We keep getting asked by FPV clubs for a cheap 3-inch quadcopter frame for their newer pilots. Just the frame: the pilot adds motors, flight board, camera and battery. I reckon on about 100 a year. Parts and work should stay under 25 euros a frame, or the clubs will buy something else. They fly over wet grass and grit, 0 to 40 °C, and they crash. Whatever breaks should be mendable at the field with one hex key, without disturbing the flight board.

What it has to take: four motors of up to 3.5 N thrust each, with four M2 threads on a 9 mm circle and a shaft clip that needs a 5 mm hole, 1.5 mm deep, under the motor. Propellers are 76.2 mm and mustn't overlap. The flight board has M2 holes on a 25.5 mm square, is up to 33 mm square, and needs 12 mm of height. The camera is 14 x 14 mm with an M2 thread at mid height on each side, and reaches 4 mm behind those threads. Lens lengths vary. It should tilt up from 0 to 40°, with at least 90° of view across that's clear of the propellers. Some pilots have a digital camera in a cradle with two screws 16 mm apart, one above the other; 20° of tilt is enough there. The battery is 100 g, so allow 10 N in hard turns, and its lead is 6 mm wide. Without propellers it must fit a 160 x 120 x 32 mm case slot, and the bare frame should weigh under 50 g.

We're a small workshop with a lathe, a mill, a CNC router, a laser, and filament, resin and powder printers. Outside we can get moulding, casting, sheet metal, plating and any catalogue hardware.

**Design reasoning**

**What the loads ask for**

Each motor lifts with 3.5 N at the end of an arm, and the battery puts 10 N on whatever carries it. These are small. Crashes are not, and no sensible 50 g frame survives all of them, so the layout has to make the likely breakage cheap and quick to change. That, the camera's view and the 25 euros settle most of the design.

**Where the motors go**

A square layout with a 150 mm diagonal puts the motors 53 mm out and 53 mm forward. From the camera's pivot, the front propellers then start 32.5° either side of straight ahead: 65° of clear view against the 90° asked. I stretch the layout sideways, with motors 123 mm apart across and 86.5 mm fore and aft. The propellers now start 52° off the centre line, so 104° is clear. Front and rear discs still pass with 86.5 - 76.2 = 10.3 mm between them.

**One plate or separate arms**

A single plate with four arms is the simplest frame, with the fewest screws. One broken arm scraps it, though, and the flight board has to come off. I use four separate arms, clamped at their roots between a bottom plate and a mid plate. Left and right arms are the same flat piece turned over, so a spare front arm fits either side.

The board is turned 45°. Set square, its holes would fall 12.75 mm out each way and cut into the edges of the rear arms. Turned, two holes lie on the centre line between the arm roots and two in lobes at the sides of the plates. Screws through the whole stack would have to come out for a new bottom plate or block. So the heads of the board's screws pass up through 4 mm wells in those two pieces, and between the roots, and bear on the mid plate alone.

**Sheet: phenolic, carbon or aluminium**

Carbon fibre plate is far stiffer and stronger, but costs several times as much as phenolic laminate. The price aim decides for phenolic. It also insulates under the electronics and lets radio through. The outlines suit carbon too, if a club wants to pay for it. Aluminium at the same thicknesses adds about 19.5 cm³ x 1.4 g/cm³ = 27 g, which breaks the mass limit.

The arms are 4 mm thick. At 3 mm they would keep only 42% of their bending stiffness (27/64). They are about 6.3 mm wide behind the motor and widen to 10.5 mm at the root. The weakest section runs through the outer root screw: 3.5 N x 58 mm / 22.3 mm³ = 9 MPa at full thrust, against roughly 130 MPa in bending.

**Keeping the arms straight**

Two M2 screws hold each root, only 6.5 mm apart. With 0.1 mm of play round each, an arm could swing nearly 2° under a knock. So a stiffening block fills the space between the roots, and each arm has a tongue, 4.5 mm wide and 6.5 mm long, that presses into a socket in it. A 35 N sideways knock at a motor is about 2.1 N m at the root. Over the 10 mm from screws to tongue that makes 210 N, and 210 x 3.25 / 13.5 = 51 MPa in the tongue.

The block is 4.05 mm thick against the arms' 4, so the screws draw both plates down on it. Two pegs on each face locate the plates.

**Decks and standoffs**

The bottom plate is 2 mm thick and runs forward to the camera. The mid plate is 1 mm thick and runs aft. Six 15 mm standoffs set the height over the mid plate, and two 20 mm ones at the nose give the camera more. The 2 mm top plate carries the battery. Between the standoffs beside the board it spans 39.4 mm, so 10 N in the middle gives 98.5 N mm / 14.4 mm³ = 7 MPa. A 7.2 mm notch at the tail passes the battery lead. Motor wires run along the arms under tape.

**Holding the camera**

Each nose standoff carries a slit sleeve with a flat cheek. The cheeks stand 14.3 mm apart. They swing aside by hand to open the bay, and a camera screwed between them locks both. Two pivot holes, 3.2 mm apart, suit short and long lenses. The side screws clamp the tilt: at 0.05 N m each pulls about 125 N, and the two sides hold about 2 x 125 x 0.25 x 1.5 mm = 0.09 N m. A 3 g camera at 100 g needs about 0.015. Nylon creeps under the screw heads, so a test at 40 °C must show that at least a sixth of the pull lasts. A top hole and a 25° arc slot take the cradle.

**Feet that don't loosen the motors**

Plastic under all four motor screws would creep and slacken them. Two screws therefore pass through open wells in the foot and bear on the arm. The other two clamp the foot by a 0.8 mm floor. A 2 mm floor would need M2 x 8 screws there, and one of those put in a well by mistake would reach the motor's windings. With 0.8 mm all four are M2 x 6. The wells put 6 - 4 = 2 mm of thread into the motor, and the floors 6 - 4 - 0.8 = 1.2 mm, or three turns. At 25 MPa in shear a floor holds 3.14 x 3.5 x 0.8 x 25 = 220 N under its screw head. Two small spring fingers hold the foot in the arm's 5 mm bore until the motor is fitted. The feet are 5 mm tall and leave 1.7 mm under the screw heads of the body.

**Making a hundred a year**

Plates and arms are flat, so the router drills and profiles them from sheet. The block, camera plates and feet are printed in PA12 powder, which needs no supports and is strong across its layers. A 2,000 euro mould for the feet alone would add 20 euros to each frame in the first year. A soft TPU would cushion better, but all seven printed pieces can share one PA12 build. Being hard, the camera sleeves are slit to grip.

Standoffs, press nuts and button head screws are bought. All 20 frame screws are M2 with a 1.3 mm hex.

**Assembly and field repair**

The nuts are pressed into the mid plate first. The standoffs are screwed to the top plate, and this cage is turned over. Camera plates and mid plate go on from above, and the two tail screws are run in loosely. Block, arms and bottom plate follow, then the other screws and the feet. The tail screws are tightened after the arm screws.

To change an arm, the pilot takes out its two screws, slackens its neighbour's two, slides the arm away from the block until its tongue is free and draws it out sideways. The roots stand back 2 mm from the centre line, which clears the 3.5 mm heads of the board screws, and these stay in. That leaves 1.1 mm of arm beside the inner screw's hole, for the crash tests to prove.

**Check against the brief**

- Case slot: met with the battery off, 142.6 x 106.1 x 28.3 mm over feet and screw heads.
- Mass under 50 g: met by estimate at 45 g, to be weighed.
- Thrust and battery load: met, with 9 MPa in the arms, 7 in the top plate, 7 N x 61.5 mm / 29 mm³ = 15 in the bottom plate if it bore the arms alone, and 10 N x 16.6 mm / 3.4 mm³ = 49 in the mid plate if the tail standoffs took the whole battery load, against about 130.
- Propellers: met, 10.3 mm apart at the closest.
- Clear view: met, 104° from the rear pivot hole and more from the front one.
- Camera tilt to 40°: met; at 45° the camera still clears the top plate by 0.35 mm. A body reaching 8 mm behind its screws stops at about 27°.
- Cradle tilt of 20°: the slot gives 25°; clearance to be tested with a cradle.
- Board: met, with 13 mm of height over the tips of the inner arm screws, which stand 2 mm above the mid plate, and room for 38 mm square between the standoffs.
- Motor face: met; the foot leaves 1.7 mm of the bore free for the clip.
- Field repair: met for the arms, feet, top plate and camera plates, with one key if the pilot's motor and camera screws take it too. Met for the bottom plate and block as well: ten screws free them, and the board stays on the mid plate. That 1 mm sheet holds the board alone, which needs a crash test. Missed for the mid plate, which can't be changed under its own board, so a question to the buyer: may the board come off for that one piece?
- Weather: to be tested. Phenolic takes up water and blackened screws rust, so the arms' strength, their fit in the block and the screws must be checked after soaking, and at 0 and 40 °C.
- Cost: not costed, so the 25 euros aren't shown; parts and work must be added up before release. Phenolic sheet, flat routed pieces, no moulds and catalogue hardware serve it.

The weak spot is the arm in a crash. At 2.6 MPa per newton it breaks at about 50 N on the motor, so clubs should stock arms. The arms also ring at an estimated 115 Hz, which the flight board's filters must cope with; that needs a flight test. The feet are hard and cushion little. On the bare frame their fingers hold only lightly, so they are taped on or bagged for shipping. The motor screws are the pilot's own, and one longer than M2 x 6 in a well could reach the windings. That can short a motor and start a fire, so a note with each frame says M2 x 6 for all four. The feet hang on thin floors and three turns of thread, which need a crash test.

I won't release the frame until it is costed under 25 euros, the fastenings of feet and board have passed their crash tests, the other tests named above are passed too, and the buyer has answered on the mid plate.

design.py (build123d, millimetres) builds the pieces and their assembly, and ends with product, the parts list, where each made piece names the folder of its shop programs. Its other words: bodies: what moves as one, the first standing still; joins: how the copies of a body hold; joints: a tree, each at 0 in the pose drawn; holds_by: the pair that keeps a setting, or hand, or load; stops: copies that meet at the end of a range; order: each copy with the way it comes from, and how far; show: about six seconds of the product at work; carries: the load of its use; yearly: how many are made in a year; spec: the ratings, loads, sizes and flows of such a product; tolerances: datums, sizes and fits that matter, by piece.

FILE: design.py
"""Frame of a 3-inch FPV quadcopter, as sold: without motors, camera, board and battery."""

import math

from build123d import *


# x runs across the craft and y aft; the origin lies on the floor under the middle of the flight board.

# Layers
FOOT_T = 5
BOTTOM_T = 2
ARM_T = 4
MID_T = 1
TOP_T = 2
BODY_POST_L = 15
NOSE_POST_L = ARM_T + MID_T + BODY_POST_L
ARM_Z = FOOT_T
BOTTOM_Z = ARM_Z - BOTTOM_T
MID_Z = ARM_Z + ARM_T
DECK_Z = MID_Z + MID_T
TOP_Z = DECK_Z + BODY_POST_L

# Holes
THREAD_D, THREAD_PITCH = 2, 0.4  # M2 throughout
SCREW_HOLE = 2.2  # M2 clearance (ISO 273 fine)
BOARD_PITCH = 25.5  # all-in-one flight board, 25.5 x 25.5 M2, turned 45 degrees
BOARD_R = BOARD_PITCH / math.sqrt(2)
BOARD_WELL_D = 4  # in the bottom plate and the block: the heads of the board's screws pass through and bear on the mid plate
MOTOR_PCD = 9  # motor face of 11xx to 14xx outrunners: 4 x M2 on a 9 mm circle
MOTOR_BORE = 5
POST_X, TAIL_POST_X = 10.15, 9.6
ROOT_POST_Y, END_POST_Y = 19.7, 36.3
NUT_X, NUT_Y = 4.2, 17
NUT_HOLE = 3
PEG_X, PEG_Y, PEG_HOLE = 12.5, 2, NUT_HOLE  # for the block's pegs; off the middle, so that it fits one way round only

# Arms
MOTOR_X = 61.5
FRONT_MOTOR_Y, REAR_MOTOR_Y = -40, 46.5
PAD_ANGLE = 27
PAD_HALF = 6.8
PAD_SHOULDER = 5.6  # from the motor's axis to where the pad narrows at 45 degrees
PAD_R = 1.5
FRONT_NECK = (3.7, 2.6)  # leading and trailing edge, from the pad's centre line
REAR_NECK = (3.2, 3.1)
FRONT_KINK, REAR_KINK = (35, -31.5), (35.5, 28.6)
FRONT_INNER_ANGLE = 24.4  # the edges that face the block
REAR_INNER_ANGLE = 33
REAR_OUTER_ANGLE = 26.4
HEEL_X, HEEL_Y = 4.2, 22.9  # left and right heels butt on the centre line
BUTT_Y, RELIEF_X = 20.9, 2  # inside the heel a root stands back, so that it slides out past the head of the board's screw
ROOT_Y = 11.5  # the roots' shoulders bear on the block
TONGUE_X, TONGUE_Y, TONGUE_R = (4.5, 9), 5, 1.5  # a tongue keys each root into the block
BLEND_R = 2

# Plates
EAR_R = 2.2
EAR_X = POST_X + EAR_R
WAIST_X = 10.8
NOSE_Y = -END_POST_Y - EAR_R
LIP_Y, LIP_X, LIP_ROOT_X, LIP_R = -40.4, 4.5, 6, 2
TAIL_EAR_R, TAIL_Y = 2.3, 36.7
NOTCH_W, NOTCH_DEPTH, NOTCH_R = 7.2, 4, 1  # for the battery lead
LOBE_X, LOBE_Y, LOBE_R = 22, 3, 1
DIAMOND = LOBE_X + LOBE_Y  # the lobes' flanks run at 45 degrees
SHOULDER_X, SHOULDER_Y = 14.2, 25.8  # the bottom plate under the roots
MID_FRONT_Y = -24
WINDOW_W, WINDOW_L, WINDOW_R = 7.2, 14, 0.6

# Stiffening block
BLOCK_PINCH = 0.05  # thicker than the arms, so that the arm screws draw both plates down on it
BLOCK_T = ARM_T + BLOCK_PINCH
SOCKET_GRIP, SOCKET_SPARE = 0.05, 0.3  # a socket is narrower and deeper than its tongue
PEG_D, PEG_H = PEG_HOLE - 0.2, 0.9  # two on each face set the plates to the block and pass shear between them
LEAD_IN = 0.3  # on sockets, pegs and sleeves
TRUSS_X = (0.9, 2.2)
CELL_PITCH, CELL_BASE, CELL_HEIGHT, CELLS = 1.8, 2.6, 0.95, 7

# Camera plates
CAMERA_W = 14  # nano camera, 14 x 14, with one M2 thread at mid height of each side
CAMERA_PLAY = 0.3  # between the cheeks; the camera's screws take it up
CHEEK_T = 2
SLEEVE_D = 5.4
SLEEVE_H = NOSE_POST_L - 0.2  # short of the standoff, which takes the screws' load
SLEEVE_BORE = 3.4  # drilled to size; it springs open over the standoff
SLIT_W = 0.6  # down the back of the sleeve, so that nylon grips like a soft plastic
SWIVEL_IN, SWIVEL_OUT = 141, 137  # with no camera between them, the cheeks turn until they meet the mid plate or an arm
CHEEK_BACK, CHEEK_REACH = 2.2, 13.2  # from the standoff's axis
BROW_REACH, BROW_DROP, BROW_R, CHIN_R = 6, 5.8, 2, 4
PIVOT_Z = SLEEVE_H / 2  # midway between the plates, which the camera clears as it tilts up
PIVOT_REACH, FRONT_PIVOT_REACH = 4.4, 7.6  # round pivot holes for a long and a short lens
CRADLE_PITCH = 16  # top hole to lower slot, for the screws of a cradle round a digital camera without threads
CRADLE_TILT = 25  # the arc of that slot
HEAD_RELIEF_D = 4  # room in the sleeve for the heads of the camera's screws

# Feet
FOOT_HALF = 7.9
FOOT_SHOULDER, FOOT_HEEL = 7.2, 10.5  # from the motor's axis toward the body
FOOT_HEEL_HALF = 2.8
FOOT_CORNER_R, FOOT_EDGE_R = 2.4, 2.2
FOOT_WELL_D = 4.2  # two M2 x 6 motor screws pass right through and bear on the arm, so the motor's clamp can't creep
FOOT_HOLE, FOOT_RECESS_D, FOOT_FLOOR = 2.4, 4.2, 0.8  # the other two clamp the foot at 0.03 N m; the floor is thin, so that they are M2 x 6 too
SPIGOT_D, SPIGOT_H, SPIGOT_TAPER = MOTOR_BORE - 0.2, 2.3, 5  # centres the foot, and leaves the top of the bore to the motor's shaft
FINGER_BORE, FINGER_T, FINGER_W = 3, 0.8, 1.6  # two fingers stand in a channel across the spigot, from well to well
FINGER_SINK, FINGER_GAP = 2, 0.5  # they root below the foot's face, which makes them long enough to spring back
LAND_D, LAND_Z = MOTOR_BORE + 0.2, 1.3  # their tips spring 0.1 each in the pad's bore
LAND_LEAD, LAND_LEAD_ANGLE = 0.6, 30
LAND_SCATTER = 0.15  # each way, across the tips; every foot within it grips
DRAIN_D = 2.5  # lets water and grit out from under the motor

# Bought parts
BODY_POST_D = 4
NOSE_POST_D = 3.5
POST_THREAD_L, POST_CHAMFER = 6, 0.2
HEAD_D, HEAD_H, HEAD_RIM, HEAD_FLAT_D, KEY_AF, KEY_DEPTH = 3.5, 1.3, 0.3, 1.8, 1.3, 0.8
PLATE_SCREW_L, INNER_SCREW_L, OUTER_SCREW_L = 6, 9, 12
NUT_D, NUT_H, NUT_KNURL_D, NUT_SHANK_L = 4, 1.5, 3.1, 0.8
TIP_CHAMFER = 0.2


def both_sides(*spots):
    return [(side * x, y) for x, y in spots for side in (-1, 1)]


NOSE_POSTS = both_sides((POST_X, -END_POST_Y))
ROOT_POSTS = both_sides((POST_X, -ROOT_POST_Y), (POST_X, ROOT_POST_Y))
TAIL_POSTS = both_sides((TAIL_POST_X, END_POST_Y))
NUTS = both_sides((NUT_X, -NUT_Y), (NUT_X, NUT_Y))
SIDE_BOARD_HOLES = both_sides((BOARD_R, 0))
BOARD_HOLES = [(0, -BOARD_R), *SIDE_BOARD_HOLES, (0, BOARD_R)]
PEGS = both_sides((PEG_X, PEG_Y))

# The right-hand motor pads; a pad's own x points away from the body.
FRONT_PAD = Location((MOTOR_X, FRONT_MOTOR_Y), -PAD_ANGLE)
REAR_PAD = Location((MOTOR_X, REAR_MOTOR_Y), PAD_ANGLE)
MOTOR_HOLES = [(MOTOR_PCD / 2 * math.cos(a), MOTOR_PCD / 2 * math.sin(a)) for a in map(math.radians, range(45, 360, 90))]


def on_pad(pad, u, v):
    spot = (pad * Pos(u, v)).position
    return spot.X, spot.Y


def seen_from(pad, spots):
    """Spots of the frame in a pad's own coordinates, each with its radius if it has one."""
    return [(*on_pad(pad.inverse(), x, y), *rest) for x, y, *rest in spots]


def along(start, angle, x=None, y=None):
    """Where the line through start, at that angle to x, reaches the given x or y."""
    slope = math.tan(math.radians(angle))
    return (x, start[1] + slope * (x - start[0])) if y is None else (start[0] + (y - start[1]) / slope, y)


def rounded_outline(corners):
    """A face through corners (x, y) or (x, y, radius)."""
    with BuildSketch() as outline:
        with BuildLine():
            Polyline([c[:2] for c in corners], close=True)
        make_face()
        for x, y, radius in (c for c in corners if len(c) == 3):
            fillet(outline.vertices().sort_by_distance((x, y, 0))[0], radius)
    return outline.sketch


def mirrored(half):
    """The corners of a symmetric outline from those of its right half, nose to tail."""
    return half + [(-x, *rest) for x, *rest in reversed(half)]


def neck(pad, v):
    """Where a pad's shoulder meets the shank, v from its centre line."""
    return on_pad(pad, -PAD_SHOULDER - (PAD_HALF - abs(v)), v)


def pad_corners(pad, leading, trailing):
    square = [(-PAD_SHOULDER, -PAD_HALF), (PAD_HALF, -PAD_HALF), (PAD_HALF, PAD_HALF), (-PAD_SHOULDER, PAD_HALF)]
    return [(*neck(pad, -leading), PAD_R), *[(*on_pad(pad, u, v), PAD_R) for u, v in square], (*neck(pad, trailing), PAD_R)]


def arm_holes(pad, end):
    """Holes of a right-hand arm by diameter; end is -1 at the front, 1 at the rear."""
    root = [(POST_X, end * ROOT_POST_Y), (NUT_X, end * NUT_Y)]
    return {SCREW_HOLE: MOTOR_HOLES + seen_from(pad, root), MOTOR_BORE: [(0, 0)]}


def tongue_corners(inner_edge, end, grip=0, spare=0):
    """From a right-hand root's shoulder round its tongue to the arm's inner edge; with grip and spare, the block's socket for it."""
    inner, outer, tip = TONGUE_X[0] + grip / 2, TONGUE_X[1] - grip / 2, end * (TONGUE_Y - spare)
    return [(*spot, TONGUE_R) for spot in ((inner, end * ROOT_Y), (inner, tip), (outer, tip), along(*inner_edge, x=outer))]


def root_corners(inner_edge, end):
    """From a right-hand arm's heel, along the centre line and round the tongue."""
    return [(0, end * HEEL_Y), (0, end * BUTT_Y), (RELIEF_X, end * (BUTT_Y - RELIEF_X), BLEND_R), (RELIEF_X, end * ROOT_Y), *tongue_corners(inner_edge, end)]


FRONT_INNER_EDGE = (neck(FRONT_PAD, FRONT_NECK[1]), -FRONT_INNER_ANGLE)
REAR_INNER_EDGE = (REAR_KINK, REAR_INNER_ANGLE)
REAR_OUTER_EDGE = (neck(REAR_PAD, REAR_NECK[1]), REAR_OUTER_ANGLE)

# An arm's origin is its motor's axis, and it lies along x, which is the way of the sheet's weave.
FRONT_ARM_CORNERS = seen_from(FRONT_PAD, [
    (HEEL_X, -HEEL_Y, BLEND_R), (*FRONT_KINK, BLEND_R), *pad_corners(FRONT_PAD, *FRONT_NECK), *reversed(root_corners(FRONT_INNER_EDGE, -1))])
REAR_HEEL = along(*REAR_OUTER_EDGE, y=HEEL_Y)
REAR_ARM_CORNERS = seen_from(REAR_PAD, [
    *root_corners(REAR_INNER_EDGE, 1), (*REAR_KINK, BLEND_R), *pad_corners(REAR_PAD, *REAR_NECK), (*REAR_HEEL, BLEND_R)])

LIP_CORNERS = [(LIP_X, LIP_Y, LIP_R), (LIP_ROOT_X, NOSE_Y, LIP_R)]


def lobe_corners(side_x):
    return [(side_x, side_x - DIAMOND, BLEND_R), (LOBE_X, -LOBE_Y, LOBE_R), (LOBE_X, LOBE_Y, LOBE_R), (side_x, DIAMOND - side_x, BLEND_R)]


BOTTOM_CORNERS = mirrored([
    *LIP_CORNERS, (EAR_X, NOSE_Y, EAR_R), (EAR_X, EAR_X - SHOULDER_X - SHOULDER_Y, BLEND_R), (SHOULDER_X, -SHOULDER_Y, BLEND_R),
    *lobe_corners(SHOULDER_X), (SHOULDER_X, SHOULDER_Y, BLEND_R)])
MID_CORNERS = mirrored([(EAR_X, MID_FRONT_Y, EAR_R), *lobe_corners(EAR_X), (EAR_X, END_POST_Y + EAR_R, EAR_R)])

FRONT_ARM_HOLES = arm_holes(FRONT_PAD, -1)
REAR_ARM_HOLES = arm_holes(REAR_PAD, 1)
BOTTOM_HOLES = {SCREW_HOLE: NOSE_POSTS + ROOT_POSTS + NUTS, PEG_HOLE: PEGS, BOARD_WELL_D: BOARD_HOLES}
MID_HOLES = {SCREW_HOLE: ROOT_POSTS + TAIL_POSTS + BOARD_HOLES, NUT_HOLE: NUTS + PEGS}
TOP_HOLES = {SCREW_HOLE: NOSE_POSTS + ROOT_POSTS + TAIL_POSTS}


def top_outline():
    """A strip with a lip at the nose, an ear at each standoff and a notch at the tail."""
    strip = mirrored([
        *LIP_CORNERS, (POST_X, NOSE_Y), (WAIST_X, -END_POST_Y), (WAIST_X, TAIL_Y),
        (NOTCH_W / 2, TAIL_Y), (NOTCH_W / 2, TAIL_Y - NOTCH_DEPTH, NOTCH_R)])
    with BuildSketch() as outline:
        add(rounded_outline(strip))
        with Locations(NOSE_POSTS + ROOT_POSTS):
            Circle(EAR_R)
        with Locations(TAIL_POSTS):
            Circle(TAIL_EAR_R)
        on_sides = [v for v in outline.vertices() if round(abs(v.X), 3) == WAIST_X]
        on_tail = [v for v in outline.vertices() if round(v.Y, 3) == TAIL_Y and abs(v.X) > NOTCH_W / 2 + NOTCH_R]
        fillet(on_sides + on_tail, BLEND_R)
    return outline.sketch


def window_outline():
    with BuildSketch() as outline:
        RectangleRounded(WINDOW_W, WINDOW_L, WINDOW_R)
    return outline.sketch


def routed(outline, thickness, holes, window=None):
    """A flat piece on z = 0: its outline, a window and drilled holes."""
    with BuildPart() as plate:
        extrude(outline, thickness, dir=(0, 0, 1))
        if window:
            extrude(window, thickness, dir=(0, 0, 1), mode=Mode.SUBTRACT)
        for d, spots in holes.items():
            with Locations([(x, y, thickness) for x, y in spots]):
                Hole(d / 2)
    return plate.part


def make_bottom_plate():
    return routed(rounded_outline(BOTTOM_CORNERS), BOTTOM_T, BOTTOM_HOLES)


def make_mid_plate():
    return routed(rounded_outline(MID_CORNERS), MID_T, MID_HOLES, window_outline())


def make_top_plate():
    return routed(top_outline(), TOP_T, TOP_HOLES)


def make_front_arm():
    return routed(rounded_outline(FRONT_ARM_CORNERS), ARM_T, FRONT_ARM_HOLES)


def make_rear_arm():
    return routed(rounded_outline(REAR_ARM_CORNERS), ARM_T, REAR_ARM_HOLES)


def block_seat(inner_edge, end):
    """The block's corners round a right-hand root: its socket, then along the arm's inner edge to the lobe's flank."""
    (x, y), angle = inner_edge
    slope = end * math.tan(math.radians(angle))
    meets_x = (DIAMOND - end * y + slope * x) / (1 + slope)
    return [*tongue_corners(inner_edge, end, SOCKET_GRIP, SOCKET_SPARE), along(*inner_edge, x=meets_x)]


def make_stiffening_block():
    """The core of the sandwich, alike on both faces: the plates pinch it, and its four sockets key the arms to each other."""
    front, rear = block_seat(FRONT_INNER_EDGE, -1), block_seat(REAR_INNER_EDGE, 1)
    seats_x = max(front[-1][0], rear[-1][0])
    with BuildPart() as block:
        extrude(rounded_outline(mirrored([*front, (LOBE_X, -LOBE_Y, LOBE_R), (LOBE_X, LOBE_Y, LOBE_R), *reversed(rear)])), BLOCK_T, dir=(0, 0, 1))
        levels = block.edges().group_by(Axis.Z)
        chamfer((levels[0] + levels[-1]).filter_by_position(Axis.X, -seats_x, seats_x), LEAD_IN)
        with Locations([(x, y, BLOCK_T / 2) for x, y in PEGS]):
            Cylinder(PEG_D / 2, BLOCK_T + 2 * PEG_H)
        levels = block.edges().group_by(Axis.Z)
        chamfer(levels[0] + levels[-1], LEAD_IN)
        with BuildSketch():
            for cell in range(CELLS):
                y = (cell - CELLS // 2) * CELL_PITCH
                base_x, way = (TRUSS_X[1], -1) if cell % 2 else (TRUSS_X[0], 1)
                corners = [(base_x, y - way * CELL_BASE / 2), (base_x + way * CELL_HEIGHT, y), (base_x, y + way * CELL_BASE / 2)]
                Polygon(*corners, align=None)
            mirror(about=Plane.YZ)
        extrude(amount=BLOCK_T, mode=Mode.SUBTRACT)
        with Locations([(x, y, BLOCK_T) for x, y in SIDE_BOARD_HOLES]):
            Hole(BOARD_WELL_D / 2)
    return block.part


def make_right_camera_plate():
    """A sleeve about z and a cheek that reaches forward. The camera tilts on its side screw in a round middle hole, and that screw clamps it."""
    inner_x = (CAMERA_W + CAMERA_PLAY) / 2 - POST_X
    lower, pivot, upper = [(-PIVOT_REACH, PIVOT_Z + k * CRADLE_PITCH / 2) for k in (-1, 0, 1)]
    cheek = rounded_outline([
        (CHEEK_BACK, 0), (CHEEK_BACK, SLEEVE_H), (-BROW_REACH, SLEEVE_H, BROW_R),
        (-CHEEK_REACH, SLEEVE_H - BROW_DROP, BROW_R), (-CHEEK_REACH, 0, CHIN_R)])
    with BuildPart() as plate:
        with BuildSketch():
            Circle(SLEEVE_D / 2)
        extrude(amount=SLEEVE_H)
        with BuildSketch(Plane.YZ.offset(inner_x)):
            add(cheek)
            with Locations(pivot, (-FRONT_PIVOT_REACH, PIVOT_Z), upper):
                Circle(SCREW_HOLE / 2, mode=Mode.SUBTRACT)
            with BuildLine(mode=Mode.PRIVATE) as swing:
                CenterArc(upper, CRADLE_PITCH, -90, -CRADLE_TILT)
            SlotArc(swing.edge(), SCREW_HOLE, mode=Mode.SUBTRACT)
        extrude(amount=CHEEK_T)
        with BuildSketch(Plane.YZ.offset(inner_x + CHEEK_T)):
            with Locations([Location(spot, 180) for spot in (lower, pivot, upper)]):
                Circle(HEAD_RELIEF_D / 2)
        extrude(amount=SLEEVE_D, mode=Mode.SUBTRACT)
        with Locations(Location((0, 0, 0), (180, 0, 0)), (0, 0, SLEEVE_H)):
            CounterSinkHole(SLEEVE_BORE / 2, SLEEVE_BORE / 2 + LEAD_IN, counter_sink_angle=60)
        Box(SLIT_W, SLEEVE_D, SLEEVE_H, align=(Align.CENTER, Align.MIN, Align.MIN), mode=Mode.SUBTRACT)
    return plate.part


def make_left_camera_plate():
    with BuildPart() as plate:
        add(make_right_camera_plate())
        mirror(about=Plane.YZ, mode=Mode.REPLACE)
    return plate.part


def make_foot():
    """A bumper under a motor pad, with x away from the body. Two of the motor's screws clamp it; all four heads are sunk in the sole."""
    side = [(-FOOT_HEEL, FOOT_HEEL_HALF), (-FOOT_SHOULDER, FOOT_HALF), (FOOT_HALF, FOOT_HALF)]
    corners = [(u, -v, FOOT_CORNER_R) for u, v in side] + [(u, v, FOOT_CORNER_R) for u, v in reversed(side)]
    bore_r, neck_r, land_r = FINGER_BORE / 2, FINGER_BORE / 2 + FINGER_T, LAND_D / 2
    tip_r = land_r - LAND_LEAD * math.tan(math.radians(LAND_LEAD_ANGLE))
    across_wells = Location((0, 0, FOOT_T), -45)
    with BuildPart() as foot:
        extrude(rounded_outline(corners), FOOT_T, dir=(0, 0, 1))
        levels = foot.edges().group_by(Axis.Z)
        fillet(levels[0] + levels[-1], FOOT_EDGE_R)
        with BuildSketch(Plane.XY.offset(FOOT_T)):
            Circle(SPIGOT_D / 2)
        extrude(amount=SPIGOT_H, taper=SPIGOT_TAPER)
        with BuildSketch(Plane(across_wells).offset(-FINGER_SINK)):
            Rectangle(MOTOR_PCD, FINGER_W + 2 * FINGER_GAP)
        extrude(amount=FINGER_SINK + SPIGOT_H, mode=Mode.SUBTRACT)
        with BuildPart():
            with BuildSketch(Plane.XZ):
                with Locations((0, FOOT_T)):
                    Polygon((bore_r, -FINGER_SINK), (neck_r, -FINGER_SINK), (neck_r, LAND_Z), (land_r, LAND_Z), (land_r, SPIGOT_H - LAND_LEAD),
                            (tip_r, SPIGOT_H), (bore_r, SPIGOT_H), align=None)
            revolve(axis=Axis.Z)
            with Locations(across_wells):
                Box(MOTOR_PCD, FINGER_W, 2 * FOOT_T, mode=Mode.INTERSECT)
        with Locations((0, 0, FOOT_T)):
            Hole(DRAIN_D / 2)
        on_sole = [Location((u, v, 0), (180, 0, 0)) for u, v in MOTOR_HOLES]
        with Locations(on_sole[::2]):
            CounterBoreHole(FOOT_HOLE / 2, FOOT_RECESS_D / 2, FOOT_T - FOOT_FLOOR)
        with Locations(on_sole[1::2]):
            Hole(FOOT_WELL_D / 2, FOOT_T)
    return foot.part


def standoff(d, length):
    with BuildPart() as post:
        Cylinder(d / 2, length, align=(Align.CENTER, Align.CENTER, Align.MIN))
        chamfer(post.edges().filter_by(GeomType.CIRCLE), POST_CHAMFER)
        with Locations(Location((0, 0, 0), (180, 0, 0)), (0, 0, length)):
            Hole(THREAD_D / 2, POST_THREAD_L)
    return post.part


def make_nose_standoff():
    return standoff(NOSE_POST_D, NOSE_POST_L)


def make_body_standoff():
    return standoff(BODY_POST_D, BODY_POST_L)


def button_screw(length):
    """The head bears on z = 0, and the shank points to -z."""
    r = THREAD_D / 2
    with BuildPart() as screw:
        with BuildSketch(Plane.XZ):
            with BuildLine():
                Polyline((HEAD_FLAT_D / 2, HEAD_H), (0, HEAD_H), (0, -length), (r - TIP_CHAMFER, -length), (r, TIP_CHAMFER - length), (r, 0), (HEAD_D / 2, 0), (HEAD_D / 2, HEAD_RIM))
                RadiusArc((HEAD_FLAT_D / 2, HEAD_H), (HEAD_D / 2, HEAD_RIM), HEAD_D / 2)
            make_face()
        revolve(axis=Axis.Z)
        with BuildSketch(Plane.XY.offset(HEAD_H)):
            RegularPolygon(KEY_AF / 2, 6, major_radius=False)
        extrude(amount=-KEY_DEPTH, mode=Mode.SUBTRACT)
    return screw.part


def make_plate_screw():
    return button_screw(PLATE_SCREW_L)


def make_inner_arm_screw():
    return button_screw(INNER_SCREW_L)


def make_outer_arm_screw():
    return button_screw(OUTER_SCREW_L)


def make_press_nut():
    """The flange stands on z = 0, and the knurled shank goes down into the plate."""
    # The knurl is drawn plain, at its crests
    with BuildPart() as nut:
        Cylinder(NUT_D / 2, NUT_H, align=(Align.CENTER, Align.CENTER, Align.MIN))
        chamfer(nut.edges().sort_by(Axis.Z)[-1], TIP_CHAMFER)
        Cylinder(NUT_KNURL_D / 2, NUT_SHANK_L, align=(Align.CENTER, Align.CENTER, Align.MAX))
        with Locations((0, 0, NUT_H)):
            Hole(THREAD_D / 2)
    return nut.part


if __name__ == "__main__":
    front_arm, rear_arm, foot = make_front_arm(), make_rear_arm(), make_foot()
    nose_standoff, body_standoff, press_nut = make_nose_standoff(), make_body_standoff(), make_press_nut()
    plate_screw, inner_screw, outer_screw = make_plate_screw(), make_inner_arm_screw(), make_outer_arm_screw()
    turned_over, head_down = Rot(0, 180, 0), Rot(180, 0, 0)
    pads = [
        Location((-MOTOR_X, FRONT_MOTOR_Y), 180 + PAD_ANGLE), FRONT_PAD,
        Location((-MOTOR_X, REAR_MOTOR_Y), 180 - PAD_ANGLE), REAR_PAD]

    assembly = Compound(children=[
        Pos(0, 0, BOTTOM_Z) * make_bottom_plate(),  # Bottom plate-1
        Pos(0, 0, ARM_Z - BLOCK_PINCH / 2) * make_stiffening_block(),  # Stiffening block-1
        Pos(0, 0, MID_Z) * turned_over * FRONT_PAD * front_arm,  # Front arm-1
        Pos(0, 0, ARM_Z) * FRONT_PAD * front_arm,  # Front arm-2
        Pos(0, 0, MID_Z) * turned_over * REAR_PAD * rear_arm,  # Rear arm-1
        Pos(0, 0, ARM_Z) * REAR_PAD * rear_arm,  # Rear arm-2
        Pos(0, 0, MID_Z) * make_mid_plate(),  # Mid plate-1
        Pos(0, 0, TOP_Z) * make_top_plate(),  # Top plate-1
        Pos(*NOSE_POSTS[0], ARM_Z) * make_left_camera_plate(),  # Left camera plate-1
        Pos(*NOSE_POSTS[1], ARM_Z) * make_right_camera_plate(),  # Right camera plate-1
        *[pad * foot for pad in pads],  # Foot
        *[Pos(x, y, ARM_Z) * nose_standoff for x, y in NOSE_POSTS],  # Nose standoff
        *[Pos(x, y, DECK_Z) * body_standoff for x, y in ROOT_POSTS + TAIL_POSTS],  # Body standoff
        *[Pos(x, y, DECK_Z) * press_nut for x, y in NUTS],  # Press nut
        *[Pos(x, y, BOTTOM_Z) * head_down * inner_screw for x, y in NUTS],  # Inner arm screw
        *[Pos(x, y, BOTTOM_Z) * head_down * outer_screw for x, y in ROOT_POSTS],  # Outer arm screw
        *[Pos(x, y, BOTTOM_Z) * head_down * plate_screw for x, y in NOSE_POSTS],  # Plate screw
        *[Pos(x, y, MID_Z) * head_down * plate_screw for x, y in TAIL_POSTS],  # Plate screw
        *[Pos(x, y, TOP_Z + TOP_T) * plate_screw for x, y in NOSE_POSTS + ROOT_POSTS + TAIL_POSTS],  # Plate screw
    ])


def copies(name, first, last):
    return [f"{name}-{k}" for k in range(first, last + 1)]


def thread(male, start, end):
    return {"male": male, "d": THREAD_D, "pitch": THREAD_PITCH, "from": [0, 0, start], "to": [0, 0, end]}


def bought_screw(length, grams):
    return {"bought": f"button head socket screw M2x{length}, 10.9, with nylon locking patch", "material": "bolt steel 23MnB4", "finish": "blackened steel",
            "grams": grams, "threads": [thread(True, 0, -length)]}


def bought_standoff(d, length, grams):
    return {"bought": f"round standoff M2 x {length}, female-female, {d} across, anodised aluminium", "material": "aluminium 6061-T6", "finish": "aluminium",
            "grams": grams, "threads": [thread(False, 0, POST_THREAD_L), thread(False, length, length - POST_THREAD_L)]}


FLIGHT_LAMINATE = "carbon fibre plate, plain weave 0/90"
LAMINATE = "phenolic laminate"
BLACK = {"material": LAMINATE, "finish": "#3a3a3c plastic"}
NYLON = "PA12"
GREEN = {"material": NYLON, "finish": "#8ff04f plastic"}
PINK = {"material": NYLON, "finish": "#ff2be0 plastic"}
UP, DOWN = [0, 0, 1], [0, 0, -1]
ARMS = copies("Front arm", 1, 2) + copies("Rear arm", 1, 2)
MOTORS = both_sides((MOTOR_X, FRONT_MOTOR_Y), (MOTOR_X, REAR_MOTOR_Y))
THRUST = 3.5  # N; a 1404 motor with a 3-inch propeller gives 2.9 on four cells
BATTERY_LOAD = 10  # N, a 100 g pack at ten times gravity

product = {
    "name": "3-inch FPV quadcopter frame",
    "yearly": 100,
    "pieces": {
        "Bottom plate": {"folder": "bottom_plate", **BLACK},
        "Mid plate": {"folder": "mid_plate", **BLACK},
        "Top plate": {"folder": "top_plate", **BLACK},
        "Front arm": {"folder": "front_arm", **BLACK},
        "Rear arm": {"folder": "rear_arm", **BLACK},
        "Stiffening block": {"folder": "stiffening_block", **GREEN},
        "Left camera plate": {"folder": "left_camera_plate", **GREEN},
        "Right camera plate": {"folder": "right_camera_plate", **GREEN},
        "Foot": {"folder": "foot", **PINK},
        "Nose standoff": bought_standoff(NOSE_POST_D, NOSE_POST_L, 0.42),
        "Body standoff": bought_standoff(BODY_POST_D, BODY_POST_L, 0.41),
        "Press nut": {"bought": "knurled press nut M2 for a 3 mm hole", "material": "free-cutting steel 11SMnPb30", "finish": "blackened steel",
                      "grams": 0.13, "threads": [thread(False, -NUT_SHANK_L, NUT_H)]},
        "Plate screw": bought_screw(PLATE_SCREW_L, 0.17),
        "Inner arm screw": bought_screw(INNER_SCREW_L, 0.23),
        "Outer arm screw": bought_screw(OUTER_SCREW_L, 0.29),
    },
    "bodies": {"frame": ["Bottom plate-1"], "left cheek": ["Left camera plate-1"], "right cheek": ["Right camera plate-1"]},
    # The kit has no drives, cables or boards: the four rotor axes and the camera's tilt belong to what the buyer fits.
    # The camera plates turn on their standoffs by hand, against the grip of their sleeves, until a camera screwed between them locks both.
    "joints": [
        {"name": "left cheek", "type": "hinge", "on": "frame", "moves": "left cheek", "at": [*NOSE_POSTS[0], ARM_Z], "axis": DOWN,
         "range": [-SWIVEL_IN, SWIVEL_OUT], "holds_by": ["Left camera plate-1", "Nose standoff-1"]},
        {"name": "right cheek", "type": "hinge", "on": "frame", "moves": "right cheek", "at": [*NOSE_POSTS[1], ARM_Z], "axis": UP,
         "range": [-SWIVEL_IN, SWIVEL_OUT], "holds_by": ["Right camera plate-1", "Nose standoff-2"]},
    ],
    "stops": [
        {"joint": "left cheek", "at": SWIVEL_OUT, "between": ["Left camera plate-1", "Front arm-1"]},
        {"joint": "left cheek", "at": -SWIVEL_IN, "between": ["Left camera plate-1", "Mid plate-1"]},
        {"joint": "right cheek", "at": SWIVEL_OUT, "between": ["Right camera plate-1", "Front arm-2"]},
        {"joint": "right cheek", "at": -SWIVEL_IN, "between": ["Right camera plate-1", "Mid plate-1"]},
    ],
    "joins": [
        *[[nut, "Mid plate-1", "press"] for nut in copies("Press nut", 1, 4)],
        # In flight two of the motor's screws clamp each foot; on the bare frame the fingers of its spigot hold it
        *[[foot_copy, arm, "press"] for foot_copy, arm in zip(copies("Foot", 1, 4), ARMS)],
    ],
    "order": [
        {"group": "mid plate", "steps": [
            {"put": ["Mid plate-1"]},
            {"put": copies("Press nut", 1, 4), "from": UP, "travel": 5}]},
        # The standoffs stand in a block with eight pockets; one hand keeps each from turning while the other drives its screw.
        {"put": copies("Body standoff", 1, 6) + copies("Nose standoff", 1, 2)},
        {"put": ["Top plate-1"], "from": UP, "travel": 10},
        {"put": copies("Plate screw", 5, 12), "from": UP, "travel": 10},
        # This cage is turned over and stands on its top plate, so that all the rest goes in from above and no screw can drop out.
        {"put": ["Left camera plate-1", "Right camera plate-1"], "from": DOWN, "travel": 25},
        {"put": ["@mid plate"], "from": DOWN, "travel": 10},
        {"put": copies("Plate screw", 3, 4), "from": DOWN, "travel": 10},  # run in loosely, and tightened after the arm screws
        # The block's pegs set it to both plates, and its sockets hold the arms, which go in by opposite pairs and so balance each other.
        {"put": ["Stiffening block-1"], "from": DOWN, "travel": 10},
        {"put": ["Front arm-1", "Rear arm-2"], "from": DOWN, "travel": 10},
        {"put": ["Front arm-2", "Rear arm-1"], "from": DOWN, "travel": 10},
        {"put": ["Bottom plate-1"], "from": DOWN, "travel": 10},
        {"put": copies("Outer arm screw", 1, 4), "from": DOWN, "travel": 16},
        {"put": copies("Inner arm screw", 1, 4), "from": DOWN, "travel": 12},
        {"put": copies("Plate screw", 1, 2), "from": DOWN, "travel": 10},
        {"put": copies("Foot", 1, 4), "from": DOWN, "travel": 10},
    ],
    "show": [
        {"move": {"left cheek": 135, "right cheek": 135}, "seconds": 2.5},
        {"move": {"left cheek": -5, "right cheek": -5}, "seconds": 2.5},
        {"move": {"left cheek": 0, "right cheek": 0}, "seconds": 1},
    ],
    "carries": [{"on": ["Top plate-1"], "newtons": BATTERY_LOAD}],
    "tolerances": {"Foot": {"features": [{"at": [0, 0, FOOT_T + (LAND_Z + SPIGOT_H - LAND_LEAD) / 2], "d": LAND_D, "size": [-LAND_SCATTER, LAND_SCATTER]}]}},
    "spec": {
        "grams": 45,
        "mates": [["Mid plate-1", f"holes {BOARD_PITCH}"], *[[arm, f"PCD {MOTOR_PCD}"] for arm in ARMS]],
        "loads": [{"on": arm, "newtons": THRUST, "way": UP, "at": [x, y, MID_Z]} for arm, (x, y) in zip(ARMS, MOTORS)],
    },
}
